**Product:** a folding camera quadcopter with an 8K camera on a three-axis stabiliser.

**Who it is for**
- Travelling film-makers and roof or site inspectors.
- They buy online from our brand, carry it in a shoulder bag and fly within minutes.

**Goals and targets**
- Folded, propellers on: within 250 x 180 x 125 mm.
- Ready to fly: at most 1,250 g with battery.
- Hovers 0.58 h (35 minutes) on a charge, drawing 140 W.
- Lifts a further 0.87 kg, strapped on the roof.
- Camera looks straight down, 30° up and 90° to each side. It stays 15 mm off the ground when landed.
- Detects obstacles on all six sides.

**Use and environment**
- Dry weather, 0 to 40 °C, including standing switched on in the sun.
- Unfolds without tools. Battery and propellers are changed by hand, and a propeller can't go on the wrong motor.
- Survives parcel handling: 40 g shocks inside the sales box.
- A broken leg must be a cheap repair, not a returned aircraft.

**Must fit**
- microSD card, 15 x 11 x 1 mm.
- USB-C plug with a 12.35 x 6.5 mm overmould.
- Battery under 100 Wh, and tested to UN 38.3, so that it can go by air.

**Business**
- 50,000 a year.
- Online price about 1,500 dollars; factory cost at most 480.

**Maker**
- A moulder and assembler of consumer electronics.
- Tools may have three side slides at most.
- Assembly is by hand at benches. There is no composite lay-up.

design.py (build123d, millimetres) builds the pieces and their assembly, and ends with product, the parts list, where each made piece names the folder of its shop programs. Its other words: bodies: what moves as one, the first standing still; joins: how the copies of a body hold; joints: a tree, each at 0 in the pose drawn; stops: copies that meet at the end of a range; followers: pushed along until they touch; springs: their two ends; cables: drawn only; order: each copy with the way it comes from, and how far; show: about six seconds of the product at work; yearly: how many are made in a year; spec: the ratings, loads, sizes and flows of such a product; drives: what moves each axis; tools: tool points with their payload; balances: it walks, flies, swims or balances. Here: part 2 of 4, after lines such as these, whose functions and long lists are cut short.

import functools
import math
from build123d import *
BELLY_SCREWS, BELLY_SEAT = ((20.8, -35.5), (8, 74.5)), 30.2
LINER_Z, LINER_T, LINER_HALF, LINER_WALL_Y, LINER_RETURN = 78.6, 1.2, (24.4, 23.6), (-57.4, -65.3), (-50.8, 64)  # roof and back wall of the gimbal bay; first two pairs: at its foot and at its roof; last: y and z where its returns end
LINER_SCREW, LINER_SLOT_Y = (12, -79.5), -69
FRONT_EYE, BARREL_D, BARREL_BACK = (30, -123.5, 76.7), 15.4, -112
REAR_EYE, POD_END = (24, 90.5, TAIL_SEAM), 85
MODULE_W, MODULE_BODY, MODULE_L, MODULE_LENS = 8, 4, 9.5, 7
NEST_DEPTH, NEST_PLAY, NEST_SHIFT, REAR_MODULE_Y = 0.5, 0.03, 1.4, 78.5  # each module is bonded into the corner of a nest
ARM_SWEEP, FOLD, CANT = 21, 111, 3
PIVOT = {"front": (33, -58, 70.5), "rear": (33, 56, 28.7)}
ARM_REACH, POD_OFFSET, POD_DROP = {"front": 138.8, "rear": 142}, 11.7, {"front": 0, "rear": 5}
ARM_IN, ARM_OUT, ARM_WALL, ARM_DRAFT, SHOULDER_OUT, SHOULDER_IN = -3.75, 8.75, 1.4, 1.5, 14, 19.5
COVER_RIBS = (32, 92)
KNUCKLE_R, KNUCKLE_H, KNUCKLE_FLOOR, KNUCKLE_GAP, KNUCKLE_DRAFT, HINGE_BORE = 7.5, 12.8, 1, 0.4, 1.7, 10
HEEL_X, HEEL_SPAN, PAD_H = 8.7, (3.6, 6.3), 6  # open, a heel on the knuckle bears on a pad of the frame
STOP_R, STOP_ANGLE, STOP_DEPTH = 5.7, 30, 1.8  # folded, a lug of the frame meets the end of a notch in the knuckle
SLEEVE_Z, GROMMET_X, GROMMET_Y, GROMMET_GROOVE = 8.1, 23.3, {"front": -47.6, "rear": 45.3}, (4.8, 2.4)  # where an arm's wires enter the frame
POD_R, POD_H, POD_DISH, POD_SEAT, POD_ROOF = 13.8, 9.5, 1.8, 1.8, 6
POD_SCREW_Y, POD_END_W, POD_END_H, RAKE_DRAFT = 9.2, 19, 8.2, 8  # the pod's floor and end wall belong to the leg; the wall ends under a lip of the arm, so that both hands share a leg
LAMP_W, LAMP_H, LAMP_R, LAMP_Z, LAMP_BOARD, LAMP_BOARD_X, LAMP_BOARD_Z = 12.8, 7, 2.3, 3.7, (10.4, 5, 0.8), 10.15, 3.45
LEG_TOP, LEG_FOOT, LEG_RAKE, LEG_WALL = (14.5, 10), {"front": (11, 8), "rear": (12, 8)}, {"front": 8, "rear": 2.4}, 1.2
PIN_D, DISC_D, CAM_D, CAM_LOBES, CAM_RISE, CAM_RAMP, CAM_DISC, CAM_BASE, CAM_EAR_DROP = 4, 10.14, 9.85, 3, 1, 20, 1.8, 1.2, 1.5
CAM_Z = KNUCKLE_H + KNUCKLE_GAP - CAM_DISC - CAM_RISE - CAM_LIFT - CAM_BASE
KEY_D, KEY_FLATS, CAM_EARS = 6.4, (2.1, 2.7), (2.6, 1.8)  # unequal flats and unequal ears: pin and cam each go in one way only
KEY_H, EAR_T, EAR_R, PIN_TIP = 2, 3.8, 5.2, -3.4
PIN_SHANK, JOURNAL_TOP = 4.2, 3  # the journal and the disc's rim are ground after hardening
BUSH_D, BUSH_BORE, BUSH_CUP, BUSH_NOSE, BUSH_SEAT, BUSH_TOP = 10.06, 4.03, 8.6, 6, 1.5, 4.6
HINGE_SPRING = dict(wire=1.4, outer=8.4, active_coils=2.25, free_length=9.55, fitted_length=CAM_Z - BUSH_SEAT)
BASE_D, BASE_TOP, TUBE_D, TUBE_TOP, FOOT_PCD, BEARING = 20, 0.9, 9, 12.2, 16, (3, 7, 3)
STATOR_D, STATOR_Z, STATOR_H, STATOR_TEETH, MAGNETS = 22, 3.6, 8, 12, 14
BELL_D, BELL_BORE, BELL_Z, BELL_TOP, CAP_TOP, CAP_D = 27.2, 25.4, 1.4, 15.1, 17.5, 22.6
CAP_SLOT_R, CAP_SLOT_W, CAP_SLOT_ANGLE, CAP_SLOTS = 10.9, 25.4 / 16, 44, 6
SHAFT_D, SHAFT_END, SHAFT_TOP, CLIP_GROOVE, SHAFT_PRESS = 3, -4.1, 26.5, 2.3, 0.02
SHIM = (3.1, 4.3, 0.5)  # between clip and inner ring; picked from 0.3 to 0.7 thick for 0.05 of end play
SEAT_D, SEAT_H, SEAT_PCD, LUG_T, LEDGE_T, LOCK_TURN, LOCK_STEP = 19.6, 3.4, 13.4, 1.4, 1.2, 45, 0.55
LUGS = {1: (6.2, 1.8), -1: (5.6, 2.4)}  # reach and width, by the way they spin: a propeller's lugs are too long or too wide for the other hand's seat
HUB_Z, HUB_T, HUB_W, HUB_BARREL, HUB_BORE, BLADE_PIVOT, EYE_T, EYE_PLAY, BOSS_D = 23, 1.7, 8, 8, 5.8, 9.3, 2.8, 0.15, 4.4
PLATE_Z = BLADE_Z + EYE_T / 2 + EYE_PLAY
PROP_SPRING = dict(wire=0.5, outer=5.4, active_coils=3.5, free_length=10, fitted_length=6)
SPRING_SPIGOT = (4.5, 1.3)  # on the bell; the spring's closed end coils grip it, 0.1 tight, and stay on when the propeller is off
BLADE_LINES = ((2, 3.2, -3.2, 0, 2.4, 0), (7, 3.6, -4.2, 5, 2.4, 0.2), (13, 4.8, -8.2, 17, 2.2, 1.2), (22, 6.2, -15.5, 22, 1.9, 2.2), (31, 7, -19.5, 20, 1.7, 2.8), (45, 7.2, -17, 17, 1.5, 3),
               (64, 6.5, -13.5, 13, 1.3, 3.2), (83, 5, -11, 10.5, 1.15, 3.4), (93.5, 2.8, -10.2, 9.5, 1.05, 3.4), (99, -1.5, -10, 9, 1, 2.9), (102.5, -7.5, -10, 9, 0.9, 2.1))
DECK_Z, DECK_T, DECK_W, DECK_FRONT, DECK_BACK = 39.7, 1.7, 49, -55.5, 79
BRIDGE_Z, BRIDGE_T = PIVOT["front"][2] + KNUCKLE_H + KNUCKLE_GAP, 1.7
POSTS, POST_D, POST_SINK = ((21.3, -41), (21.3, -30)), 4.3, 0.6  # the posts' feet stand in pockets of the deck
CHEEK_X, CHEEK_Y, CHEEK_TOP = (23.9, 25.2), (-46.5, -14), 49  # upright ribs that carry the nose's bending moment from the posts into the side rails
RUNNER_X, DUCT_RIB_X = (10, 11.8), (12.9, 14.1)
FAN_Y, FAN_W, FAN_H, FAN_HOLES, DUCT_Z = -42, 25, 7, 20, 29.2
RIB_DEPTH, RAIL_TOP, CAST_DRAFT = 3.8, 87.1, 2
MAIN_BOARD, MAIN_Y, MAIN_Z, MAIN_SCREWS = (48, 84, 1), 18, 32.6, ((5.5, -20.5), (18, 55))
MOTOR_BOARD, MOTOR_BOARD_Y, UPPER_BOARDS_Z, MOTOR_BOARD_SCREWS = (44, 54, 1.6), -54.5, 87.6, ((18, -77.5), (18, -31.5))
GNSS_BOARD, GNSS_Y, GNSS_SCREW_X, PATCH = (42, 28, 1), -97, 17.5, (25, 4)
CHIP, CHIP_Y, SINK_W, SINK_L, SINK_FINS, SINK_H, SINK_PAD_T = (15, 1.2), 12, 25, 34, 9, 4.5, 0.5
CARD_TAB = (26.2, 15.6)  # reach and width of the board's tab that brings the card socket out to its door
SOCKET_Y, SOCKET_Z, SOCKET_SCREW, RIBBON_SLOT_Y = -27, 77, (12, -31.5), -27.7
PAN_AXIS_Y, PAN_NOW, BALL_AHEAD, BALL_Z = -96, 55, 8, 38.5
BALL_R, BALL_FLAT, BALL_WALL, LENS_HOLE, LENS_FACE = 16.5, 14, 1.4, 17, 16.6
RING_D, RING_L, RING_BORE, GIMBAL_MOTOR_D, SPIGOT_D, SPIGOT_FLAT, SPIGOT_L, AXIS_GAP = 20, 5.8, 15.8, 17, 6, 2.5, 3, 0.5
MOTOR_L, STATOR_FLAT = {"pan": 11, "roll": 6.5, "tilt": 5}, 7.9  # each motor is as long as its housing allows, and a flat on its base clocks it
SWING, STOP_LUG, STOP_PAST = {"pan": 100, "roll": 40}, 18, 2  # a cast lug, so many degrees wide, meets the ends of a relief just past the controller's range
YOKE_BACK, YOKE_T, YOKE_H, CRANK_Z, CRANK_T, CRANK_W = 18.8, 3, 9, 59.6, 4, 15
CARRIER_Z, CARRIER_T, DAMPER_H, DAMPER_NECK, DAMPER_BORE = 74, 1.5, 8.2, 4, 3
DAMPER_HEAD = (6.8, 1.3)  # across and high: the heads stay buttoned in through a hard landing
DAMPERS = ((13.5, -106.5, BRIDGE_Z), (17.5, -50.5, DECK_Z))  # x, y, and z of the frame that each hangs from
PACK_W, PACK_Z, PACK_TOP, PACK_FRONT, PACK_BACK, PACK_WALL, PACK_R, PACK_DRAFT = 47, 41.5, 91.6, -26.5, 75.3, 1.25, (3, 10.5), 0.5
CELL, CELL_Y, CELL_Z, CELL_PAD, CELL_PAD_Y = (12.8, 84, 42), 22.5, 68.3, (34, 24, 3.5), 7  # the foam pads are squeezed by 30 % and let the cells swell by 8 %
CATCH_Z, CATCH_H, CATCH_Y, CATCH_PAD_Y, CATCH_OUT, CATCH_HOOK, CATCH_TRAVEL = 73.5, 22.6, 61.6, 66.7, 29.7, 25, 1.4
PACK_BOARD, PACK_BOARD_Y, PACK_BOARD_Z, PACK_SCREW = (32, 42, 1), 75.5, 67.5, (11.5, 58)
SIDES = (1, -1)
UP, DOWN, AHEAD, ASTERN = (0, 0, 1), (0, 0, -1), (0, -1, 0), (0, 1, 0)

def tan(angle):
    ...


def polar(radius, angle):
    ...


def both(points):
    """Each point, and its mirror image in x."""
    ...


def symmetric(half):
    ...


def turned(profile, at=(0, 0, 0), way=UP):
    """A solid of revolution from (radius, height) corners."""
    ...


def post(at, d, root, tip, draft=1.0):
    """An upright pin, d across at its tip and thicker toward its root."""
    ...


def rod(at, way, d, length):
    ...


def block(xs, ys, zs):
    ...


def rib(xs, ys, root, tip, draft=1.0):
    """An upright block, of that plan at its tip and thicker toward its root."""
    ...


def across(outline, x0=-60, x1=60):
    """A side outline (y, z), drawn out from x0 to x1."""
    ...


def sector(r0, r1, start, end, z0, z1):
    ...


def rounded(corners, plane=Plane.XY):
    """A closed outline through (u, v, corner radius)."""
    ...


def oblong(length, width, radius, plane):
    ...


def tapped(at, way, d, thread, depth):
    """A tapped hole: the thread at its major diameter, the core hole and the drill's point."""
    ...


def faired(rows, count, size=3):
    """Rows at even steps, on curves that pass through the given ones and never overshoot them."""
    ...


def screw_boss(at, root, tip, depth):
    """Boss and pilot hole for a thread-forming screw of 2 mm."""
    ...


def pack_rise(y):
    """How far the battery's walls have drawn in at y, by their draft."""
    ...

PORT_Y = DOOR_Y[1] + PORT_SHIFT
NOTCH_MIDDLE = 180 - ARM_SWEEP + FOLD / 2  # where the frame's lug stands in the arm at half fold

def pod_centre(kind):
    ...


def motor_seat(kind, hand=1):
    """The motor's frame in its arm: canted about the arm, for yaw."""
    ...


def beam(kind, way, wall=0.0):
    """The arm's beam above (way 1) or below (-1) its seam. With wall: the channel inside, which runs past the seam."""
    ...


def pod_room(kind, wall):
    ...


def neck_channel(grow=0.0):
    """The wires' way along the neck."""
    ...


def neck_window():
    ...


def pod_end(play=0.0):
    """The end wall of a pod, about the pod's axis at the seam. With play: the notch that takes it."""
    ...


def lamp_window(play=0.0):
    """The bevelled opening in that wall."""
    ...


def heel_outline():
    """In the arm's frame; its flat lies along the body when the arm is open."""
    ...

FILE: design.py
@functools.cache
def arm(kind):
    x, y, z = pod_centre(kind)
    seat = motor_seat(kind)
    bosses = [screw_boss((x, y + side * POD_SCREW_Y), z + POD_ROOF + 0.3, z + 1.3, 5.4) for side in SIDES]
    with BuildPart() as part:
        with BuildSketch():
            Circle(KNUCKLE_R)
            Polygon((0, ARM_IN + 0.15), (23, ARM_IN + 0.15), (23, KNUCKLE_R - 0.2), (0, KNUCKLE_R - 0.2), align=None)
        extrude(amount=KNUCKLE_H, taper=KNUCKLE_DRAFT)
        with BuildSketch():
            Polygon(*heel_outline(), align=None)
        extrude(amount=KNUCKLE_H, taper=KNUCKLE_DRAFT)
        add(post((x, y), 2 * POD_R - 0.6, z, z + POD_H + 2, ARM_DRAFT) - block((-20, 20), (-20, 20), (0, 9)).moved(seat))
        add(beam(kind, 1))
        add([beam(kind, 1, ARM_WALL), pod_room(kind, ARM_WALL), neck_channel(), neck_window(), pod_end(0.06).moved(Location((x, y, z)))], mode=Mode.SUBTRACT)
        add([boss for boss, _ in bosses] + [rib((x + LAMP_BOARD_X - 1.2, x + LAMP_BOARD_X - 0.05), (y + side * 3.2, y + side * 4.8), z + POD_ROOF + 0.3, z + 1, 0.4) for side in SIDES])
        add([pilot for _, pilot in bosses], mode=Mode.SUBTRACT)
        add(turned([(0, -POD_SEAT), (BASE_D / 2 + 0.1, -POD_SEAT), (BASE_D / 2 + 0.35, 2), (0, 2)]).moved(seat), mode=Mode.SUBTRACT)
        add([rod((u, v, -POD_SEAT - 1.5), DOWN, 4.6, 2).moved(seat) for u, v in FOOT_HOLES], mode=Mode.SUBTRACT)
        with BuildSketch(Plane((x, y + 0.12, z + POD_ROOF - 1))):
            Circle(3.6)
            with Locations(*FOOT_HOLES):
                Circle(1.2)
            with Locations((-9.6, 0)):
                RectangleRounded(6.4, 4.4, 1.5)
        extrude(amount=8, mode=Mode.SUBTRACT)
        add([post((0, 0), BUSH_D + 0.01, KNUCKLE_H + 1, BUSH_TOP, 0.5), rod((0, 0, KNUCKLE_FLOOR), UP, HINGE_BORE, BUSH_TOP)], mode=Mode.SUBTRACT)
        add(rod((0, 0, -1), UP, BUSH_NOSE + 0.1, 4), mode=Mode.SUBTRACT)
        add([rib((-width / 2 - 0.05, width / 2 + 0.05), (0, side * 6.1), KNUCKLE_H + 1, CAM_Z - CAM_RISE - CAM_EAR_DROP - 0.2, 0.5).rotate(Axis.Z, NOTCH_MIDDLE + 180 * (kind == "rear")) for side, width in zip(SIDES, CAM_EARS)], mode=Mode.SUBTRACT)
        add(sector(4, 12, NOTCH_MIDDLE - (FOLD + STOP_ANGLE) / 2 - 2, NOTCH_MIDDLE + (FOLD + STOP_ANGLE) / 2, KNUCKLE_H - STOP_DEPTH, KNUCKLE_H + 1), mode=Mode.SUBTRACT)
    return part.part


FOOT_HOLES = [polar(FOOT_PCD / 2, 120 * k) for k in range(3)]


def leg_section(length, width, at, way=UP):
    return oblong(length, width, width / 2 - 0.3, Plane(at, (1, 0, 0), way))


@functools.cache
def arm_cover(kind):
    """Closes the beam's channel from below; two cross ribs stand up into the channel and locate it."""
    x, y, z = pod_centre(kind)
    with BuildPart() as cover:
        add(beam(kind, -1))
        add([beam(kind, -1, ARM_WALL - 0.2), post((x, y), 2 * POD_R + 0.1, z - 4, z + 1), rib((x - 10.4, x + 20), (-20, 40), z - 4, z + 1)], mode=Mode.SUBTRACT)
        add([rib((u - 0.5, u + 0.5), (ARM_IN - 2, ARM_OUT + 2), -7, 0, 0.6) & beam(kind, -1, ARM_WALL / 2) for u in COVER_RIBS])
        add([rib((u - 0.45, u + 0.45), (ARM_IN + ARM_WALL + 0.15, ARM_OUT - ARM_WALL - 0.15), 0, 1.8) for u in COVER_RIBS])
    return cover.part


def make_front_left_arm():
    return mirror(arm("front"), Plane.XZ)


def make_front_right_arm():
    return arm("front")


def make_rear_left_arm():
    return arm("rear")


def make_rear_right_arm():
    return mirror(arm("rear"), Plane.XZ)


def make_front_left_cover():
    return mirror(arm_cover("front"), Plane.XZ)


def make_front_right_cover():
    return arm_cover("front")


def make_rear_left_cover():
    return arm_cover("rear")


def make_rear_right_cover():
    return mirror(arm_cover("rear"), Plane.XZ)


POD_SCREW_SEAT = 0.1


def leg_height(kind):
    return PIVOT[kind][2] - POD_DROP[kind]


def leg_body(kind, wall=0.0):
    """The raked taper of a leg, from the pod's seam at z = 0 down to the floor. With wall: the room inside."""
    height, rake = leg_height(kind), LEG_RAKE[kind]
    size = lambda z: [top + (top - foot) * z / height - 2 * wall for top, foot in zip(LEG_TOP, LEG_FOOT[kind])]
    return Solid.make_loft([leg_section(*size(z), (rake * z / height, 0, z)) for z in (2 if wall else 0, 1.3 * wall - height)], ruled=True)


def leg(kind):
    """Leg, pod floor and end wall in one: two screws take it off, and open the way to the motor's screws and the lamp."""
    slope = tan(RAKE_DRAFT)
    screw_hole = [(0, -3), (2.05 + 3.1 * slope, -3), (2.05, POD_SCREW_SEAT), (1.15, POD_SCREW_SEAT), (1.15 + 2 * slope, 2.1), (0, 2.1)]
    with BuildPart() as part:
        add(leg_body(kind))
        fillet(part.edges().group_by(Axis.Z)[0], 0.8)
        add([turned([(0, 0), (POD_R, 0), (POD_R - slope, -1), (POD_R - 0.9, -POD_DISH), (0, -POD_DISH)]), pod_end()])
        add([post((0, side * POD_SCREW_Y), 5.4, 0, 1.3, RAKE_DRAFT) for side in SIDES])
        add([leg_body(kind, LEG_WALL), lamp_window(), *(turned(screw_hole, (0, side * POD_SCREW_Y, 0)) for side in SIDES)], mode=Mode.SUBTRACT)
    return part.part


def make_front_leg():
    return leg("front")


def make_rear_leg():
    return leg("rear")


LENS_R, LENS_T, LENS_PLAY = POD_R + 0.1, 1.3, 0.08


def make_lamp_lens():
    """Fills the window in the pod's end; origin on the pod's axis, at the seam."""
    with BuildPart() as lens:
        with BuildSketch(Plane.XY.offset(-1)):
            Circle(LENS_R)
            Circle(LENS_R - LENS_T, mode=Mode.SUBTRACT)
        extrude(amount=POD_H)
        add(lamp_window(LENS_PLAY), mode=Mode.INTERSECT)
    return lens.part


def cam_lobes(z, way):
    """Three lobes that stand on the level z; half way up they fill half the circle."""
    def plan(level, span, middle):
        (a, b), (c, d) = ([(*polar(r, middle + turn * span / 2), level) for r in (2.3, 5.4)] for turn in SIDES)
        return Wire([Edge.make_line(a, b), Edge.make_three_point_arc(b, (*polar(5.4, middle), level), d), Edge.make_line(d, c), Edge.make_three_point_arc(c, (*polar(2.3, middle), level), a)])

    pitch = 360 / CAM_LOBES
    return [Solid.make_loft([plan(z, pitch / 2 + CAM_RAMP, k * pitch), plan(z + way * CAM_RISE, pitch / 2 - CAM_RAMP, k * pitch)], ruled=True) & rod((0, 0, z - 2), UP, CAM_D - 0.1, 4) for k in range(CAM_LOBES)]


def hinge_key(z, height, play=0.0):
    return rod((0, 0, z), UP, KEY_D + play, height) & block((-5, 5), (-KEY_FLATS[0] - play / 2, KEY_FLATS[1] + play / 2), (z, z + height))


HINGE_TOP = KNUCKLE_H + KNUCKLE_GAP
HINGE_PIN_TAP = ((0, 0, HINGE_TOP + KEY_H), DOWN, 2.5, 4, 4.9)
CLIP_Z, CLIP_WIDTH = -1.5, 0.7


def hinge_pin_blank(disc_d=DISC_D):
    with BuildPart() as pin:
        with BuildSketch(Plane.XZ):
            Polygon((0, PIN_TIP), (PIN_D / 2 - 0.4, PIN_TIP), (PIN_SHANK / 2, PIN_TIP + 0.5), (PIN_SHANK / 2, HINGE_TOP - CAM_DISC), (disc_d / 2, HINGE_TOP - CAM_DISC), (disc_d / 2, HINGE_TOP), (0, HINGE_TOP), align=None)
        revolve(axis=Axis.Z)
        add([hinge_key(HINGE_TOP, KEY_H), *cam_lobes(HINGE_TOP - CAM_DISC, -1)])
    return pin.part


def make_hinge_pin():
    """Pivot pin and fixed cam in one, keyed into the frame; z = 0 under the knuckle."""
    with BuildPart() as pin:
        add(hinge_pin_blank())
        add(turned([(PIN_D / 2, PIN_TIP), (3, PIN_TIP), (3, JOURNAL_TOP), (PIN_D / 2, JOURNAL_TOP)]), mode=Mode.SUBTRACT)
        add([tapped(*HINGE_PIN_TAP), turned([(1.6, CLIP_Z), (3, CLIP_Z), (3, CLIP_Z + CLIP_WIDTH), (1.6, CLIP_Z + CLIP_WIDTH)])], mode=Mode.SUBTRACT)  # groove for DIN 6799 3.2
    return pin.part


def make_sliding_cam():
    with BuildPart() as cam:
        with BuildSketch():
            Circle(CAM_D / 2)
            for side, width in zip(SIDES, CAM_EARS):
                with Locations((0, side * 4.45)):
                    Rectangle(width, 3)
            Circle(PIN_SHANK / 2 + 0.07, mode=Mode.SUBTRACT)
        extrude(amount=CAM_BASE)
        add([*cam_lobes(CAM_BASE, 1), *(rib((0.02 - width / 2, width / 2 - 0.02), (side * 4.5, side * 5.93), 0, -CAM_EAR_DROP, 0.7) for side, width in zip(SIDES, CAM_EARS))])
    return cam.part


BUSH_FOOT = 0.1
BUSH_PROFILE = ((BUSH_D / 2, BUSH_TOP), (BUSH_D / 2, KNUCKLE_FLOOR + 0.3), (BUSH_D / 2 - 0.3, KNUCKLE_FLOOR), (BUSH_NOSE / 2, KNUCKLE_FLOOR), (BUSH_NOSE / 2, BUSH_FOOT))


def make_hinge_bush():
    """Lower bearing of an arm and seat of its spring; its cup spreads the pin's load over 36 mm2 of the knuckle's bore."""
    return revolved(*BUSH_PROFILE, (BUSH_BORE / 2, BUSH_FOOT), (BUSH_BORE / 2, BUSH_SEAT), (BUSH_CUP / 2, BUSH_SEAT), (BUSH_CUP / 2, BUSH_TOP))


def coil(wire, outer, fitted_length, **_):
    with BuildPart() as spring:
        with BuildSketch():
            Circle(outer / 2)
            Circle(outer / 2 - wire, mode=Mode.SUBTRACT)
        extrude(amount=fitted_length)
    return spring.part


def make_hinge_spring():
    return coil(**HINGE_SPRING)


# ---------------------------------------------------------------- rotor motors
def revolved(*profile):
    with BuildPart() as part:
        with BuildSketch(Plane.XZ):
            Polygon(*profile, align=None)
        revolve(axis=Axis.Z)
    return part.part


BEARING_Z = (-POD_SEAT, TUBE_TOP - BEARING[2])
BASE_PROFILE = ((BASE_D / 2 - 0.3, -POD_SEAT), (BASE_D / 2, 0.3 - POD_SEAT), (BASE_D / 2, BASE_TOP), (TUBE_D / 2 + 0.8, BASE_TOP), (TUBE_D / 2 + 0.8, STATOR_Z), (TUBE_D / 2, STATOR_Z), (TUBE_D / 2, TUBE_TOP - 0.3), (TUBE_D / 2 - 0.3, TUBE_TOP))
BASE_BORE, BEARING_SEAT, WIRE_NOTCH = 6.2, BEARING[1] + 0.02, (6.6, 3.6)


def make_motor_base():
    r, width = BEARING_SEAT / 2, BEARING[2]
    with BuildPart() as base:
        with BuildSketch(Plane.XZ):
            Polygon(*BASE_PROFILE, (r + 0.2, TUBE_TOP), (r, TUBE_TOP - 0.2), (r, TUBE_TOP - width), (BASE_BORE / 2, TUBE_TOP - width), (BASE_BORE / 2, width - POD_SEAT), (r, width - POD_SEAT),
                    (r, 0.2 - POD_SEAT), (r + 0.2, -POD_SEAT), align=None)  # bonded seats for two 683 bearings
        revolve(axis=Axis.Z)
        with BuildSketch(Plane.XY.offset(BASE_TOP)):
            with Locations(*FOOT_HOLES):
                Circle(1)
            with Locations((-WIRE_NOTCH[0] - 5, 0)):
                SlotOverall(10, WIRE_NOTCH[1])
        extrude(amount=-BASE_TOP - POD_SEAT, mode=Mode.SUBTRACT)
    return base.part


def wound_core(outer, bore, z, height, teeth, coil_w):
    """A laminated star with a coil on each tooth."""
    hub, shoe = bore / 2 + 0.08 * outer, 0.04 * outer
    with BuildPart() as core:
        with BuildSketch(Plane.XY.offset(z)):
            Circle(outer / 2)
            Circle(outer / 2 - shoe, mode=Mode.SUBTRACT)
            with PolarLocations(outer / 2 - shoe / 2, teeth, 180 / teeth):
                Rectangle(3 * shoe, 1.4, mode=Mode.SUBTRACT)
            Circle(hub)
            Circle(bore / 2, mode=Mode.SUBTRACT)
        extrude(amount=height)
        with PolarLocations(0, teeth):
            add(block((hub - 0.3, outer / 2 - shoe + 0.1), (-coil_w / 2, coil_w / 2), (z - 0.18 * height, z + 1.18 * height)))
    return core.part


def make_stator():
    return wound_core(STATOR_D, TUBE_D + 0.04, STATOR_Z, STATOR_H, STATOR_TEETH, 2.9)


def make_flux_ring():
    inner, outer = BELL_BORE / 2, BELL_D / 2
    return revolved((inner, BELL_Z), (outer - 0.2, BELL_Z), (outer, BELL_Z + 0.2), (outer, BELL_TOP - 0.2), (outer - 0.2, BELL_TOP), (inner + 0.2, BELL_TOP), (inner, BELL_TOP - 0.2))

def make_magnet_set():
    """Fourteen arc magnets, sold on their carrier strip."""
    with BuildPart() as magnets:
        with BuildSketch(Plane.XY.offset(STATOR_Z - 0.5)):
            Circle(BELL_BORE / 2 - 0.02)
            Circle(STATOR_D / 2 + 0.25, mode=Mode.SUBTRACT)
            with PolarLocations(STATOR_D / 2 + 0.4, MAGNETS):
                Rectangle(2, 0.8, mode=Mode.SUBTRACT)
        extrude(amount=STATOR_H + 1)
    return magnets.part


SEAT_HOLES = [polar(SEAT_PCD / 2, 120 * k) for k in range(3)]
CAP_SPIGOT, CAP_HUB = (BELL_BORE / 2 - 0.02, 13.6), (2.1, TUBE_TOP)
SPIGOT_TOP = CAP_TOP + SPRING_SPIGOT[1]
SPIGOT_PROFILE = ((SPRING_SPIGOT[0] / 2 - 0.25, SPIGOT_TOP), (SPRING_SPIGOT[0] / 2, SPIGOT_TOP - 0.25), (SPRING_SPIGOT[0] / 2, CAP_TOP))


def make_bell_cap():
    """The red top of the bell; its hub bears on the upper bearing's inner ring."""
    (spigot, low), (hub, foot) = CAP_SPIGOT, CAP_HUB
    with BuildPart() as cap:
        with BuildSketch(Plane.XZ):
            Polygon((SHAFT_D / 2, foot), (hub, foot), (hub, low), (spigot - 0.3, low), (spigot, low + 0.3), (spigot, BELL_TOP), (BELL_D / 2 - 0.3, BELL_TOP),
                    (BELL_D / 2 - 0.3, BELL_TOP + 0.4), (CAP_D / 2, CAP_TOP), *SPIGOT_PROFILE[::-1], (SHAFT_D / 2, SPIGOT_TOP), align=None)
        revolve(axis=Axis.Z)
        with BuildSketch(Plane.XY.offset(CAP_TOP)):
            with Locations(*SEAT_HOLES):
                Circle(0.8)
            for k in range(CAP_SLOTS):
                SlotArc(Edge.make_circle(CAP_SLOT_R, start_angle=(middle := 360 * (k + 0.5) / CAP_SLOTS) - CAP_SLOT_ANGLE / 2, end_angle=middle + CAP_SLOT_ANGLE / 2), CAP_SLOT_W)
        extrude(amount=low - CAP_TOP, mode=Mode.SUBTRACT)
    return cap.part


SHAFT_CLIP_Z, SHAFT_GROOVE_W = -POD_SEAT - SHIM[2] - 0.65, 0.8


def make_motor_shaft():
    r, tight, groove = SHAFT_D / 2, (SHAFT_D + SHAFT_PRESS) / 2, CLIP_GROOVE / 2  # groove for DIN 6799 2.3
    return revolved((0, SHAFT_END), (r - 0.3, SHAFT_END), (r, SHAFT_END + 0.3), (r, SHAFT_CLIP_Z), (groove, SHAFT_CLIP_Z), (groove, SHAFT_CLIP_Z + SHAFT_GROOVE_W), (r, SHAFT_CLIP_Z + SHAFT_GROOVE_W),
                    (r, TUBE_TOP + 0.3), (tight, TUBE_TOP + 0.6), (tight, CAP_TOP), (r, CAP_TOP + 0.3), (r, SHAFT_TOP - 0.3), (r - 0.3, SHAFT_TOP), (0, SHAFT_TOP))


# ---------------------------------------------------------------- propellers
SEAT_TOP = CAP_TOP + SEAT_H
LUG_Z = SEAT_TOP - LEDGE_T - LUG_T
LUG_ANGLES = (90, 210, 330)  # in the hub's frame, whose x runs through both blade pivots
SEAT_TURN = {1: 50, -1: 10}  # the seat and the bell in that frame, by the way they spin


def propeller_seat(reach, width):
    """Bayonet, wound as for an anticlockwise rotor: each lug drops through a gap, turns under a ledge, springs up behind a step and is driven by the wall at its end."""
    with BuildPart() as seat:
        with BuildSketch(Plane.XZ):
            Polygon((HUB_BARREL / 2 + 0.15, CAP_TOP), (SEAT_D / 2, CAP_TOP), (SEAT_D / 2 - 0.1, SEAT_TOP - 0.7), (SEAT_D / 2 - 0.8, SEAT_TOP), (HUB_BARREL / 2 + 0.2, SEAT_TOP), align=None)
        revolve(axis=Axis.Z)
        lock, half = LUG_ANGLES[0] - SEAT_TURN[1], width / 2 + 0.1
        slot = lambda angle, top: block((3, reach + 0.2), (-half, half), (CAP_TOP - 1, top)).rotate(Axis.Z, angle)
        with PolarLocations(0, 3):
            add(slot(lock + LOCK_TURN, SEAT_TOP + 1).fuse(slot(lock, SEAT_TOP - LEDGE_T), sector(2.5, reach + 0.35, lock, lock + LOCK_TURN, CAP_TOP - 1, SEAT_TOP - LEDGE_T - LOCK_STEP)), mode=Mode.SUBTRACT)
        with Locations(*[(x, y, SEAT_TOP) for x, y in SEAT_HOLES]):
            CounterBoreHole(0.9, 1.6, 1)
    return seat.part


def make_anticlockwise_seat():
    return propeller_seat(*LUGS[1])


def make_clockwise_seat():
    return mirror(propeller_seat(*LUGS[-1]), Plane.XZ)


SPRING_SEAT_Z = CAP_TOP + PROP_SPRING["fitted_length"]


def make_propeller_spring():
    return coil(**PROP_SPRING)


def propeller_hub(reach, width):
    with BuildPart() as hub:
        with BuildSketch(Plane.XY.offset(HUB_Z)):
            SlotCenterToCenter(2 * BLADE_PIVOT, HUB_W)
            Circle(HUB_W / 2 + 1.6)
        extrude(amount=HUB_T)
        with BuildSketch(Plane.XY.offset(HUB_Z)):
            with PolarLocations((reach + HUB_BARREL / 2) / 2 + 0.1, 3, LUG_ANGLES[0]):
                Rectangle(reach - HUB_BARREL / 2 + 0.5, width + 0.5)
        extrude(amount=HUB_T, mode=Mode.SUBTRACT)
        add([post((0, 0), HUB_BARREL - 0.05, HUB_Z + HUB_T, LUG_Z, 0.6), post((0, 0), 6.2, HUB_Z + HUB_T, PLATE_Z), *(post((side * BLADE_PIVOT, 0), BOSS_D - 0.1, HUB_Z + HUB_T, PLATE_Z) for side in SIDES)])
        add([block((3, reach), (-width / 2, width / 2), (LUG_Z, LUG_Z + LUG_T)).rotate(Axis.Z, angle) for angle in LUG_ANGLES])
        add([post((0, 0), HUB_BORE, LUG_Z - 1, SPRING_SEAT_Z, 0.6), rod((0, 0, HUB_Z), UP, SHAFT_D + 0.1, 9)], mode=Mode.SUBTRACT)
        add([rod((side * BLADE_PIVOT, 0, HUB_Z), UP, 2.05, 9) for side in SIDES], mode=Mode.SUBTRACT)
    return hub.part


def make_anticlockwise_hub():
    return propeller_hub(*LUGS[1])


def make_clockwise_hub():
    return propeller_hub(*LUGS[-1])


RIVET_SINK = 0.5


def make_hub_plate():
    with BuildPart() as plate:
        with BuildSketch(Plane.XY.offset(PLATE_Z)):
            SlotCenterToCenter(2 * BLADE_PIVOT, HUB_W)
        extrude(amount=HUB_T)
        chamfer(plate.edges().group_by(Axis.Z)[-1], 0.4)
        with Locations(*[(side * BLADE_PIVOT, 0, PLATE_Z + HUB_T) for side in SIDES]):
            CounterBoreHole(1.025, 2.4, RIVET_SINK)
        with BuildSketch(Plane.XY.offset(PLATE_Z + HUB_T)):
            SlotOverall(11.5, 5)
        extrude(amount=-0.3, mode=Mode.SUBTRACT)
    return plate.part


def blade_stations():
    """At each station: x, the leading and trailing edges (x, y, z), and the thickness."""
    return [(x, Vector(x, lead, z), Vector(x, trail, z - (lead - trail) * tan(pitch)), thick) for x, lead, trail, pitch, thick, z in faired(BLADE_LINES, 26)]


def blade_camber(x, lead, trail):
    return 0.045 * (trail - lead).length * min(max(x - 6, 0) / 14, 1)


@functools.cache
def blade():
    """An anticlockwise blade: origin at its pivot, x along it, the leading edge toward y."""
    def section(x, lead, trail, thick):
        chord, camber = trail - lead, blade_camber(x, lead, trail)
        curve = lambda way: [lead, lead + chord * 0.01 + Vector(0, 0, way * 0.62 * thick), lead + chord * 0.3 + Vector(0, 0, camber * 1.4 + way * 0.72 * thick),
                             lead + chord * 0.7 + Vector(0, 0, camber + way * 0.45 * thick), trail + Vector(0, 0, way * 0.36)]
        upper, lower = curve(1), curve(-1)
        return Wire([Edge.make_bezier(*upper), Edge.make_line(upper[-1], lower[-1]), Edge.make_bezier(*lower[::-1])])

    with BuildPart() as part:
        add(Solid.make_loft([section(*station) for station in blade_stations()]))
        Cylinder(HUB_W / 2, EYE_T)
        Hole(BOSS_D / 2 + 0.05)
    return part.part


def make_anticlockwise_blade():
    return blade()


def make_clockwise_blade():
    return mirror(blade(), Plane.XZ)


DECK_TOP = DECK_Z + DECK_T
BRIDGE_TOP = BRIDGE_Z + BRIDGE_T
FAN_SCREWS = both([(FAN_HOLES / 2, FAN_Y - FAN_HOLES / 2)])
MAIN_TOP, BELLY_BOSS, SOCKET_TOP = MAIN_Z + MAIN_BOARD[2], BELLY_SEAT + 1.6, SOCKET_Z + 4
FRAME_TOP_SCREWS = [*both(MOTOR_BOARD_SCREWS), *both([(GNSS_SCREW_X, GNSS_Y)])]
WIRE_SLOT, POST_FOOT, KEY_POCKET_H = (16.3, -32), DECK_TOP - POST_SINK, KEY_H + 0.05
# Tapped holes: mouth, direction, size, depth of thread and of core hole.
DECK_TAPS = [*(((x, y, MAIN_TOP), UP, 2, 5, 6.2) for x, y in both(MAIN_SCREWS)), *(((x, y, BELLY_BOSS), UP, 2, 5.4, 6.6) for x, y in both(BELLY_SCREWS)), *(((x, y, DECK_TOP), DOWN, 2, 4.6, 5) for x, y in FAN_SCREWS)]
FRAME_TAPS = [*(((x, y, POST_FOOT), UP, 2, 5.4, 6.6) for x, y in both(POSTS)), *(((x, y, LINER_Z + LINER_T), UP, 2, 6.7, 7.2) for x, y in both([LINER_SCREW])),
              *(((x, y, UPPER_BOARDS_Z), DOWN, 2, 5, 5.5) for x, y in FRAME_TOP_SCREWS), *(((x, y, SOCKET_TOP), UP, 2, 5.3, 5.8) for x, y in both([SOCKET_SCREW]))]


def hinge_ears(kind, root):
    """The ears that carry a pair of hinge pins, each with a keyed pocket and a stop lug."""
    x, y, z = PIVOT[kind]
    z += HINGE_TOP
    with BuildPart() as ear:
        with BuildSketch(Plane((x, y, z))):
            Circle(EAR_R)
            Polygon((0.8, EAR_R - 0.1), (root - x, 8), (root - x, -8), (0.8, 0.1 - EAR_R), align=None)
        extrude(amount=EAR_T, taper=2)
        split(bisect_by=Plane((x + 2.8, y, z + EAR_T), z_dir=(0.85, 0, 1)), keep=Keep.BOTTOM)
        lug = sector(STOP_R, 9.2, 180 - STOP_ANGLE / 2, 180 + STOP_ANGLE / 2, z - 1, z).moved(Location((x, y, 0)))
        extrude(lug.faces().sort_by(Axis.Z)[-1], KNUCKLE_GAP + STOP_DEPTH - 0.3, DOWN, taper=1.2)
        key = hinge_key(z, KEY_POCKET_H, 0.1).moved(Location((x, y, 0)))
        extrude(key.faces().sort_by(Axis.Z)[-1], KEY_POCKET_H, DOWN, taper=-1.2, mode=Mode.SUBTRACT)
        add(post((x, y), 2.8, z + EAR_T, z + KEY_POCKET_H, CAST_DRAFT), mode=Mode.SUBTRACT)
    return [ear.part, ear.part.mirror(Plane.YZ)]


def stop_pads(kind, root):
    """What the heels of a pair of open arms bear on."""
    (x, y, z), away = PIVOT[kind], 1 if kind == "rear" else -1
    face = x - HEEL_X + (KNUCKLE_H - PAD_H) * tan(KNUCKLE_DRAFT)
    return [rib((side * (face - 6), side * face), (y + away * HEEL_SPAN[0], y + away * 8), root, z + KNUCKLE_H - PAD_H, KNUCKLE_DRAFT) for side in SIDES]


def grommet_forks(kind, root):
    y, z, r = GROMMET_Y[kind], PIVOT[kind][2] + SLEEVE_Z, GROMMET_GROOVE[0] / 2 + 0.02
    notch = [rod((-30, y, z), (1, 0, 0), 2 * r, 60), across([(y - r, z), (y + r, z), (y + r + 0.15, z - 3), (y - r - 0.15, z - 3)])]
    return [rib((side * (GROMMET_X - 0.95), side * (GROMMET_X + 0.95)), (y - 4.2, y + 4.2), root, z - 1.6, 1.5) - notch for side in SIDES]


def fan_duct():
    """A wall round the fan's outlet, open astern: the air comes in by the roof vent and the upper flank vents, and leaves by the lower flank vents and the tail."""
    plan = lambda r, z: rounded([(r, -20, 0), (-r, -20, 0), (-r, FAN_Y - r, r - 0.3), (r, FAN_Y - r, r - 0.3)], Plane.XY.offset(z))
    outer, inner = (Solid.make_loft([plan(FAN_W / 2 + root, DECK_Z), plan(FAN_W / 2 + tip, DUCT_Z)], ruled=True) for root, tip in ((0.7, 0.4), (-0.9, -0.6)))
    return (outer - inner) & rib((-20, 20), (-60, -29), DECK_Z, DUCT_Z, 1.5)


def camera_nest(at, way, root):
    """A hanging tab that takes the back of a vision module, looking that way; a ledge above and a cheek inboard square it."""
    (x, y, z), nest = at, MODULE_W / 2 + NEST_PLAY
    side, face = math.copysign(1, x), y + way * NEST_DEPTH
    middle = x - side * NEST_SHIFT
    plan = lambda level, half, front, back: Wire.make_polygon([(middle + u, face - way * v, level) for u, v in ((-half, front), (half, front), (half, back), (-half, back))])
    tab = Solid.make_loft([plan(z - 3, 4.3, 0.15, 1.9), plan(root, 4.6, 0, 2.3)], ruled=True)
    return tab - rib((x - side * nest, x + side * 6), (y, y + way), z - 5, z + nest, 0.7)


def runner(side):
    """Ramped with the battery's draft, so that the pack lies on it from end to end with its plug level with the socket."""
    top = lambda y: (y, PACK_Z + pack_rise(y) - 0.05)
    return across([(-24, DECK_TOP), top(-23), top(PACK_BACK - 12), (PACK_BACK, DECK_TOP)]) & rib([side * x for x in RUNNER_X], (-25, DECK_BACK), DECK_TOP, DECK_TOP + 1, CAST_DRAFT)


def deck_casting():
    with BuildPart() as deck:
        with BuildSketch(Plane((0, (DECK_FRONT + DECK_BACK) / 2, DECK_Z))):
            RectangleRounded(DECK_W, DECK_BACK - DECK_FRONT, 1.5)
            with Locations(*both([(REAR_EYE[0] - NEST_SHIFT, (DECK_BACK - DECK_FRONT) / 2 - 1.5)])):
                Rectangle(9.6, 3)
        extrude(amount=DECK_T)
        add([rib([side * x for x in CHEEK_X], CHEEK_Y, DECK_Z, CHEEK_TOP, 1.5) for side in SIDES] + [runner(side) for side in SIDES])
        add([rib([side * x for x in DUCT_RIB_X], (-31, CHIP_Y + SINK_L / 2), DECK_Z, DECK_Z - RIB_DEPTH, 2) for side in SIDES])  # they stiffen the neck, and lead the fan's air on into the heat sink
        add([post(at, POST_D + 0.9, DECK_Z, DECK_Z - POST_SINK, 10) for at in both(POSTS)])
        add([rib((side * 21.8, side * 24.2), (-24, 76), DECK_TOP, PIVOT["rear"][2] + HINGE_TOP + EAR_T, 3) for side in SIDES] + hinge_ears("rear", 22.2))
        add([rib((-24.2, 24.2), span, DECK_Z, DECK_Z - RIB_DEPTH, 2) for span in ((50, 53), (59.2, 61.7))])  # these carry the rear arms across
        add([*stop_pads("rear", DECK_TOP), *grommet_forks("rear", DECK_Z), fan_duct()])
        add([block((side * 22, side * DECK_W / 2), (PIVOT["rear"][1] - 7.3, PIVOT["rear"][1] + 7.3), (DECK_TOP, PIVOT["rear"][2] + HINGE_TOP)) for side in SIDES])
        add([post(at[:2], 4.4, DECK_Z, min(at[2], DECK_Z - 2), 2) for at, *_ in DECK_TAPS])
        add([camera_nest((x, REAR_MODULE_Y, z), 1, DECK_Z) for x, _, z in both([REAR_EYE])])
        with BuildSketch(Plane.XY.offset(DECK_Z)):
            with Locations((0, FAN_Y)):
                Circle(FAN_W / 2 - 1)
            with Locations(*both([WIRE_SLOT])):
                SlotOverall(17, 3.8, rotation=90)
            with Locations((0, RIBBON_SLOT_Y)):
                SlotOverall(14, 3.2)
            with Locations(*both([DAMPERS[1][:2]])):
                Circle(DAMPER_NECK / 2 + 0.05)
        extrude(amount=DECK_T, taper=-CAST_DRAFT, mode=Mode.SUBTRACT)
        add([turned([(0, DECK_Z - 1), (1.2, DECK_Z - 1), (1.27, POST_FOOT), (POST_D / 2 + 0.05, POST_FOOT), (POST_D / 2 + 0.1, DECK_TOP), (0, DECK_TOP)], (x, y, 0)) for x, y in both(POSTS)], mode=Mode.SUBTRACT)
    return deck.part


def make_deck():
    """Floor of the battery tunnel; carries the rear hinges, the main board and the fan."""
    with BuildPart() as deck:
        add(deck_casting())
        add([tapped(*hole) for hole in DECK_TAPS], mode=Mode.SUBTRACT)
    return deck.part


MODULE_BACK = FRONT_EYE[1] + 2.5 + MODULE_L


def nose_frame_casting():
    (x, front), (_, back) = POSTS
    with BuildPart() as frame:
        with BuildSketch(Plane.XY.offset(BRIDGE_Z)):
            Polygon(*symmetric([(33.3, MODULE_BACK - NEST_DEPTH), (33.3, -108.5), (22.5, -102), (22.5, -82), (24.6, -78), (24.6, -26.8)]), align=None)
            with Locations((0, -53.5)):
                RectangleRounded(36, 37, 3, mode=Mode.SUBTRACT)
            with Locations((0, -95)):
                RectangleRounded(19, 24, 3, mode=Mode.SUBTRACT)
            with Locations(*both([DAMPERS[0][:2]])):
                Circle(DAMPER_NECK / 2 + 0.05, mode=Mode.SUBTRACT)
        extrude(amount=BRIDGE_T, taper=CAST_DRAFT)
        for root, tip, end in ((BRIDGE_TOP, RAIL_TOP, -36), (BRIDGE_Z, BRIDGE_Z - RIB_DEPTH, -52.5)):  # a bar and two rails carry the front arms across
            add([rib((-24.2, 24.2), (-75.4, -72.4), root, tip, 3), *(rib((side * 19.2, side * 24.2), (-75.4, end), root, tip, 3) for side in SIDES)])
        add([*hinge_ears("front", 22.4), *stop_pads("front", BRIDGE_Z), *grommet_forks("front", BRIDGE_Z)])
        add([rib((side * 20.9, side * 22.1), (-101, -75), BRIDGE_Z, BRIDGE_Z - 3.5, 4) for side in SIDES])
        add([rib((-x, x), span, BRIDGE_Z, SOCKET_TOP + 0.3, 4) for span in ((-34.7, -33.2), (-28.7, -27.1))])  # the rear bar ties the posts together and carries the battery socket
        add([post(at, POST_D, BRIDGE_Z, POST_FOOT, 1.1) for at in both(POSTS)] + [rib((side * (x - 0.6), side * (x + 0.6)), (front, back), BRIDGE_Z, DECK_TOP + 1, 1.1) for side in SIDES])
        add([post(at, 4.4, BRIDGE_TOP, UPPER_BOARDS_Z, 4) for at in FRAME_TOP_SCREWS] + [post(at, 4.4, BRIDGE_Z, SOCKET_TOP, 4) for at in both([SOCKET_SCREW])])
        add([post(at, 4.4, BRIDGE_Z, LINER_Z + LINER_T, 4) for at in both([LINER_SCREW])])
        add([camera_nest((x, MODULE_BACK, z), -1, BRIDGE_Z) for x, _, z in both([FRONT_EYE])])
    return frame.part


def make_nose_frame():
    """Bridge between the front hinges; carries the gimbal, the forward cameras and the upper boards."""
    with BuildPart() as frame:
        add(nose_frame_casting())
        add([tapped(*hole) for hole in FRAME_TAPS], mode=Mode.SUBTRACT)
    return frame.part


def sink_outline():
    pitch = (SINK_W - 1) / (SINK_FINS - 1)
    comb = [(k * pitch - SINK_W / 2 + u, z) for k in range(SINK_FINS) for u, z in ((0, 1.2), (0, SINK_H), (1, SINK_H), (1, 1.2))]
    return [(SINK_W / 2, 0), (-SINK_W / 2, 0), *comb[1:-1]][::-1]


def make_heat_sink():
    with BuildPart() as sink:
        with BuildSketch(Plane.XZ):
            Polygon(*sink_outline(), align=None)
        extrude(amount=SINK_L / 2, both=True)
    return sink.part


# ---------------------------------------------------------------- circuit boards, bare
BOARD_CORNER, BOARD_HOLE, LEAD_HOLE = 1.5, 2.2, 2.6
MAIN_HOLES = [(x, y - MAIN_Y) for x, y in both(MAIN_SCREWS)]
MOTOR_BOARD_HOLES = [(x, y - MOTOR_BOARD_Y) for x, y in both(MOTOR_BOARD_SCREWS)]
GNSS_HOLES = both([(GNSS_SCREW_X, 0)])
PACK_BOARD_HOLES = both([(PACK_SCREW[0], PACK_SCREW[1] - PACK_BOARD_Z)])
# Where leads end, in each board's own x and y.
MAIN_SOCKETS = dict(trunk=(-2, -31), gimbal=(0, 12.6), fan=(13, -25), down_front=(-17, -20), down_rear=(-2, 38.8), rear=(9.6, 38.8), aerials=((-9.4, 8.6), (-20.2, 8.6)))  # all on its underside
MOTOR_SOCKETS = dict(battery=(3.2, 0), front=(14.2, -9), rear=(14.2, 9), trunk=(0, 16), nose=((-2, -23.4), (-9, -23.4)), roof=(8, 23.4), satellite=(8, -23.4))
SONAR_LEAD_X, LAMP_LEAD_X, LAMP_LEAD_STEP, SIGNAL_STEP, WIRE_PITCH = 14, 18, 8, 2.2, 1.4
GNSS_SOCKET, LAMP_PADS_Y, PACK_LEADS, CELL_TABS, THERMISTOR_PADS_Y = (16.8, 8.4), -1.2, (4, -17.5), ((-12, 8.5), (-4, 8.5), (4, 8.5), (12, 8.5)), 12.2


def board_outline(size, corner=BOARD_CORNER, tab=None):
    """Corners (x, y, radius); a tab (reach, width, y) stands out toward +x."""
    w, h = size[0] / 2, size[1] / 2
    corners = [(w, h, corner), (-w, h, corner), (-w, -h, corner), (w, -h, corner)]
    if tab:
        reach, width, y = tab
        corners += [(w, y - width / 2, 1), (reach, y - width / 2, 0.5), (reach, y + width / 2, 0.5), (w, y + width / 2, 1)]
    return corners


MAIN_TAB = (*CARD_TAB, PORT_Y - MAIN_Y)


def bare_board(size, holes=(), leads=(), **form):
    with BuildPart() as board:
        with BuildSketch():
            add(Face(rounded(board_outline(size, **form))))
            for spots, d in ((holes, BOARD_HOLE), (leads, LEAD_HOLE)):
                if spots:
                    with Locations(*spots):
                        Circle(d / 2, mode=Mode.SUBTRACT)
        extrude(amount=size[2])
    return board.part


def make_main_board():
    return bare_board(MAIN_BOARD, MAIN_HOLES, tab=MAIN_TAB)


def make_motor_board():
    return bare_board(MOTOR_BOARD, MOTOR_BOARD_HOLES, both([MOTOR_SOCKETS["battery"]]))


def make_satellite_board():
    return bare_board(GNSS_BOARD, GNSS_HOLES)


def make_battery_board():
    return bare_board(PACK_BOARD, PACK_BOARD_HOLES, [*CELL_TABS, *both([PACK_LEADS])])


def make_lamp_board():
    return bare_board(LAMP_BOARD, corner=0.5)


# ---------------------------------------------------------------- gimbal. Its moving pieces have their origin at the ball's centre and look toward -y.
POD_X = BALL_FLAT + AXIS_GAP
ROLL_Y, ROLL_L = YOKE_BACK + YOKE_T + AXIS_GAP, 8.5
PAN_FACE = CRANK_Z + CRANK_T + AXIS_GAP
LENS_SEAT, SENSOR_HALF, SENSOR_BACK, SENSOR_PAD = 13, 7.5, 6, (11, 11, 1)
BALL_SCREW_Z, BALL_SCREW_SEAT, BALL_SCREW_HOLE = 12.6, 2.4, 1.8
BALL_TAPS = [((0, 0, side * BALL_SCREW_Z), (0, -1, 0), 1.6, 3.4, 4.6) for side in SIDES]
CRANK_TAP = ((0, BALL_AHEAD - CRANK_W / 2, CRANK_Z + CRANK_T / 2 - BALL_Z), (0, 1, 0), 2, 6.2, 6.6)
IDLER_SEAT = ((-POD_X - RING_L, 0, 0), (1, 0, 0))
YOKE_WAYS = [((side * 19.6, 7.2, 0), (-side * 0.6, 0.8, 0), 1.8, 6) for side in SIDES]  # cable holes out of both pods: mouth, direction, size, depth
WAY_LAND, WAY_NOTCH = 1.6, (7.9, 2.5)  # so far in, each starts on a cast land square to the drill, at the end of a notch (y, size) under the pod's cap


CRANK_WAY_Z, CRANK_WAY_D = CRANK_Z - BALL_Z - 3, 3


def motor_bore(axis, length):
    """The seat of a gimbal motor, z = 0 at the face that its rotor looks out of; it keeps a flat toward -y."""
    mouth, step = GIMBAL_MOTOR_D / 2 + 0.05, 1 - MOTOR_L[axis]
    bore = turned([(0, 1), (RING_BORE / 2 - 0.25, 1), (RING_BORE / 2, step), (mouth, step), (mouth + (length + step + 1) * tan(2), -length - 1), (0, -length - 1)])
    return bore - block((-9, 9), (-10, -STATOR_FLAT - 0.04), (step - 1, step))


def stop_lug(z0, z1):
    """In its motor's frame, toward -y."""
    return sector(8.1, 9.6, 270 - STOP_LUG / 2, 270 + STOP_LUG / 2, z0, z1)


def stop_relief(axis, middle, z0, z1):
    half = SWING[axis] + STOP_PAST + STOP_LUG / 2
    return sector(7.4, RING_D / 2 + 0.4, middle - half, middle + half, z0, z1)


def spigot(play=0.0, length=SPIGOT_L):
    """A rotor's output, with its flat toward +y."""
    return rod((0, 0, AXIS_GAP - play), UP, SPIGOT_D + play, length + 2 * play) & block((-5, 5), (-5, SPIGOT_FLAT + play / 2), (-1, 9))


TILT_MOTOR = Location(Plane((POD_X, 0, 0), (0, 0, 1), (-1, 0, 0)))
ROLL_MOTOR = Location(Plane((0, ROLL_Y, 0), (1, 0, 0), (0, -1, 0)))
PAN_MOTOR = Location(Plane((0, BALL_AHEAD, PAN_FACE - BALL_Z), (1, 0, 0), DOWN))
PAN_SEAT = Location(Plane((0, PAN_AXIS_Y, PAN_FACE), (-1, 0, 0), DOWN))


def pan_relief():
    return stop_relief("pan", 90, -1.3, 0).moved(PAN_SEAT)


def roll_relief():
    return stop_relief("roll", 270, AXIS_GAP, AXIS_GAP + 1.2).moved(ROLL_MOTOR)


def ball_half(way):
    """Half of the camera's shell, toward the front (way -1) or the back (1)."""
    clip = lambda half: Solid.make_loft([oblong(2 * (half - y * tan(2)), 50, 0, Plane.XZ.offset(-way * y)) for y in (0, 20)], ruled=True)
    with BuildPart() as half:
        with Locations(Rotation(90, 0, 0)):
            Sphere(BALL_R)
        add(clip(BALL_FLAT), mode=Mode.INTERSECT)
        add(Solid.make_sphere(BALL_R - BALL_WALL, Plane.XZ) & clip(BALL_FLAT - 2.6), mode=Mode.SUBTRACT)
        add([turned([(0, 0), (3, 0), (3.6, 14), (0, 14)], (0, 0, side * BALL_SCREW_Z), (0, way, 0)) & Solid.make_sphere(BALL_R - BALL_WALL / 2, Plane.XZ) & block((-9, 9), (-20, 20), (-20, 20)) for side in SIDES])
        add([spigot(0.06, 4).moved(TILT_MOTOR), rod((-BALL_FLAT - 1, 0, 0), (1, 0, 0), 3.04, 5)], mode=Mode.SUBTRACT)
    return half.part


def camera_front_casting():
    with BuildPart() as front:
        add(ball_half(-1))
        add([block((-20, 20), (-20, -LENS_SEAT), (-20, 20)), rod((0, -LENS_SEAT, 0), (0, 1, 0), LENS_HOLE, 3.5)], mode=Mode.SUBTRACT)
    return front.part


def make_camera_front():
    with BuildPart() as front:
        add(camera_front_casting())
        add([tapped(*hole) for hole in BALL_TAPS], mode=Mode.SUBTRACT)
    return front.part


def camera_back_casting():
    with BuildPart() as back:
        add(ball_half(1))
        inside, seat = Solid.make_sphere(BALL_R - BALL_WALL / 2, Plane.XZ), SENSOR_BACK + 0.8 * SENSOR_PAD[2]
        add(turned([(3.2, seat), (5.6, seat), (6, BALL_R), (2.7, BALL_R)], way=ASTERN) & inside)  # takes the sensor's heat through its pad
        for x, side in ((x, side) for x in (-5.8, 5.8) for side in SIDES):  # four ribs hold the sensor block square to the tilt axis
            outline = lambda y, grow: Wire.make_polygon([(x + u * (0.65 + grow), y, side * z) for u, z in ((-1, SENSOR_HALF + 0.15 - grow), (1, SENSOR_HALF + 0.15 - grow), (1, BALL_R), (-1, BALL_R))])
            add(Solid.make_loft([outline(0, 0), outline(13, 0.45)], ruled=True) & inside)
        add([turned([(0, BALL_SCREW_SEAT), (1.7, BALL_SCREW_SEAT), (2.4, 15), (0, 15)], at, ASTERN) for at, *_ in BALL_TAPS], mode=Mode.SUBTRACT)
    return back.part


def make_camera_back():
    with BuildPart() as back:
        add(camera_back_casting())
        add([rod(at, ASTERN, BALL_SCREW_HOLE, BALL_SCREW_SEAT) for at, *_ in BALL_TAPS], mode=Mode.SUBTRACT)
    return back.part


GLASS_D, GLASS_T, LENS_D = 15.4, 0.8, 13
BEZEL_PROFILE = ((LENS_HOLE / 2 - 0.33, -1.8), (LENS_HOLE / 2 - 0.03, -1.5), (LENS_HOLE / 2 - 0.03, 0), (10.2, 0), (10.2, 0.6), (8.8, 2.5), (8.8, LENS_FACE - LENS_SEAT - 0.3), (8.5, LENS_FACE - LENS_SEAT))


def make_lens_bezel():
    """z = 0 at the flat of the camera's front."""
    face = LENS_FACE - LENS_SEAT
    return revolved(*BEZEL_PROFILE, (GLASS_D / 2 + 0.05, face), (GLASS_D / 2 + 0.05, face - GLASS_T - 0.2), (LENS_D / 2 + 0.03, face - GLASS_T - 0.2), (LENS_D / 2 + 0.03, -1.8))


POD_CAP_PROFILE = ((GIMBAL_MOTOR_D / 2 + 0.03, -0.7), (GIMBAL_MOTOR_D / 2 + 0.03, 0), (RING_D / 2 - 0.3, 0), (RING_D / 2 - 0.3, 0.3), (RING_D / 2 - 2.2, 1.2))


def make_pod_cap():
    return revolved(*POD_CAP_PROFILE, (0, 1.2), (0, -0.7))


def way_land(side):
    at, way, *_ = YOKE_WAYS[side < 0]
    return Plane(Vector(at) + Vector(way) * WAY_LAND, z_dir=way)


def way_notch(side):
    y, d = WAY_NOTCH
    notch = turned([(0, 0), (d / 2, 0), (d / 2 - RING_L * tan(CAST_DRAFT), RING_L), (0, RING_L)], (side * (POD_X + RING_L), y, 0), (-side, 0, 0))
    return notch.split(way_land(side), Keep.BOTTOM)


def idler_recess():
    """Round the bearing's seat; a ramp in its corner carries the cable hole's land."""
    recess = turned([(0, -1), (8.7, -1), (8.55, RING_L - 2.2), (5.2, RING_L - 2.2), (5, RING_L - BEARING[2]), (0, RING_L - BEARING[2])], *IDLER_SEAT)
    return recess.split(way_land(-1), Keep.BOTTOM)

def yoke_casting():
    outer, back = POD_X + RING_L, YOKE_BACK + YOKE_T
    with BuildPart() as yoke:
        with BuildSketch():
            Polygon(*symmetric([(outer - 0.1, 6), (outer - 0.1, 13.4), (12, back - 0.1)]), align=None)
        extrude(amount=YOKE_H / 2, both=True, taper=2.5)
        add(rod((0, YOKE_BACK - 1, 0), (0, 1, 0), RING_D - 1, YOKE_T + 1))
        with BuildSketch():
            Polygon(*symmetric([(outer - YOKE_T, 0), (outer - YOKE_T, 11.8), (10.6, YOKE_BACK)]), align=None)
        extrude(amount=RING_D / 2, both=True, taper=-2.5, mode=Mode.SUBTRACT)
        gap = Solid.make_loft([oblong(2 * (POD_X + abs(z) * tan(2)), 30, 0, Plane.XY.offset(z)) for z in (-11, 0, 11)], ruled=True)
        add([rod((side * BALL_FLAT, 0, 0), (side, 0, 0), RING_D, outer - BALL_FLAT) - gap for side in SIDES])
        add([motor_bore("tilt", RING_L).moved(TILT_MOTOR), idler_recess(), spigot(0.06).moved(ROLL_MOTOR), roll_relief()], mode=Mode.SUBTRACT)
        add([way_notch(side) for side in SIDES], mode=Mode.SUBTRACT)
    return yoke.part


def make_yoke():
    with BuildPart() as yoke:
        add(yoke_casting())
        add(rod(*IDLER_SEAT, BEARING[1], RING_L + 1), mode=Mode.SUBTRACT)  # seat of a 683 bearing
        add([rod(*way) for way in YOKE_WAYS], mode=Mode.SUBTRACT)
    return yoke.part


IDLER_L = BEARING[2] + AXIS_GAP + 2.6
IDLER_PROFILE = ((0.9, 0.6), (2.1, 0.6), (2.1, 0), (BEARING[0] / 2, 0), (BEARING[0] / 2, 0.2 - IDLER_L), (1.3, -IDLER_L), (0.9, -IDLER_L))


def make_idler_pin():
    """Hollow, for the camera's cable; z = 0 under its head."""
    return revolved(*IDLER_PROFILE)


def crank_casting():
    low, top, back = CRANK_Z - BALL_Z, CRANK_Z + CRANK_T - BALL_Z, ROLL_Y + ROLL_L
    with BuildPart() as crank:
        with BuildSketch(Plane.XZ.offset(-ROLL_Y)):
            Circle(RING_D / 2 + 0.1)
            with Locations((0, top / 2)):
                Rectangle(CRANK_W + 0.6, top)
        extrude(amount=-ROLL_L, taper=1.5)
        with BuildSketch(Plane.XY.offset(low - 1)):
            with Locations((0, BALL_AHEAD)):
                Circle(CRANK_W / 2)
            Polygon(*symmetric([(CRANK_W / 2 - 0.01, BALL_AHEAD - 0.2), (CRANK_W / 2 + 0.3, ROLL_Y)]), align=None)
        plate = extrude(amount=CRANK_T + 1, mode=Mode.PRIVATE)
        add(plate - across([(0, low + 0.1), (ROLL_Y + 1, low - 0.5), (ROLL_Y + 1, 0), (0, 0)]))
        add([stop_lug(-1, AXIS_GAP).moved(PAN_MOTOR), stop_lug(0, AXIS_GAP + 0.9).moved(ROLL_MOTOR)])
        add([motor_bore("roll", ROLL_L).moved(ROLL_MOTOR), spigot(0.06, 5).moved(PAN_MOTOR)], mode=Mode.SUBTRACT)
        with BuildSketch(Plane.XZ.offset(-back)):
            with Locations((0, (RING_D / 2 + top - 1) / 2)):
                RectangleRounded(CRANK_W - 3.2, top - RING_D / 2 - 3, 1.5)
        extrude(amount=ROLL_L - 1.8, taper=3.5, mode=Mode.SUBTRACT)
        add([block((-1.3, 1.3), (back - 3.4, back + 1), (7, 13)), rod((0, ROLL_Y - 1, CRANK_WAY_Z), ASTERN, CRANK_WAY_D, 4)], mode=Mode.SUBTRACT)  # the cable's way
    return crank.part


def make_crank_arm():
    """From the pan motor back and down to the roll motor."""
    with BuildPart() as crank:
        add(crank_casting())
        add(tapped(*CRANK_TAP), mode=Mode.SUBTRACT)
    return crank.part


CARRIER_TOP, CARRIER_FOOT = CARRIER_Z + CARRIER_T, DECK_Z - DAMPER_H
CARRIER_BEND = (-68, -59)  # y where its legs leave the plate, and where they reach their feet


def make_gimbal_carrier():
    """Hangs on four dampers and holds the pan motor."""
    (fx, fy, _), (rx, ry, _) = DAMPERS
    upper, lower = CARRIER_BEND
    strip = lambda side, z, y, half: Wire.make_polygon([(side * rx + u, y + v, z) for u, v in ((-half, -0.9), (half, -0.9), (half, 0.9), (-half, 0.9))])
    with BuildPart() as carrier:
        with BuildSketch(Plane.XY.offset(CARRIER_Z)):
            Polygon(*symmetric([(fx, fy - 2.5), (fx + 2, -90), (rx + 4.4, -78), (rx + 4.4, upper), (rx - 4.2, upper), (rx - 7, -79)]), align=None)
            with Locations(*both([(fx, fy)])):
                Circle(4.3)
        extrude(amount=CARRIER_T)
        add(post((0, PAN_AXIS_Y), RING_D, CARRIER_Z, PAN_FACE, 2))
        add([Solid.make_loft([strip(side, CARRIER_TOP, upper, 4.3), strip(side, CARRIER_FOOT - CARRIER_T, lower, 3)], ruled=True) for side in SIDES])
        with BuildSketch(Plane.XY.offset(CARRIER_FOOT)):
            with Locations(*both([(rx, ry)])):
                Circle(4.3)
            with Locations(*both([(rx, (ry + lower) / 2)])):
                Rectangle(5.8, ry - lower)
        extrude(amount=-CARRIER_T)
        add([motor_bore("pan", CARRIER_TOP - PAN_FACE).moved(PAN_SEAT), pan_relief()], mode=Mode.SUBTRACT)
        add([rod((x, y, z - DAMPER_H + 1), DOWN, DAMPER_NECK + 0.1, 4) for x, y, z in both(DAMPERS)], mode=Mode.SUBTRACT)
    return carrier.part


def make_damper():
    """A thin ribbed tube of 25 Shore A silicone, buttoned into carrier (z = 0) and frame. At 0.8 N/mm each, the gimbal bounces at 30 Hz, a third of the rotors' speed in hover."""
    bore, neck, head, low, high = DAMPER_BORE / 2, DAMPER_NECK / 2, DAMPER_HEAD[0] / 2, -CARRIER_T, DAMPER_H + DECK_T
    button = [(neck, 0), (head, 0), (head, DAMPER_HEAD[1] - 0.3), (head - 0.5, DAMPER_HEAD[1]), (bore, DAMPER_HEAD[1])]
    ribs = [(r, DAMPER_H * k / 4 + dz) for k in (1, 2, 3) for r, dz in ((neck, -0.4), (3.7, -0.35), (3.7, 0.35), (neck, 0.4))]
    flange = [(neck, 0), (3.1, 0), (3.1, 0.6), (neck, 0.6)]
    return revolved(*((r, low - z) for r, z in button[::-1]), *flange, *ribs, *((r, DAMPER_H - z) for r, z in flange[::-1]), *((r, high + z) for r, z in button))


# ---------------------------------------------------------------- battery
CATCH_FLANGE = (21, PACK_W / 2 - PACK_WALL - 0.15)
CATCH_STOP = CATCH_FLANGE[0] - CATCH_TRAVEL
CAP_RISE, CAP_WALL = 3.8, 1.4
BUTTON_SEAT = 81.5
CELL_FRONT, CELL_BACK = CELL_Y - CELL[1] / 2, CELL_Y + CELL[1] / 2
PLUG, PLUG_PLAY = (12.8, 4.2), 0.25
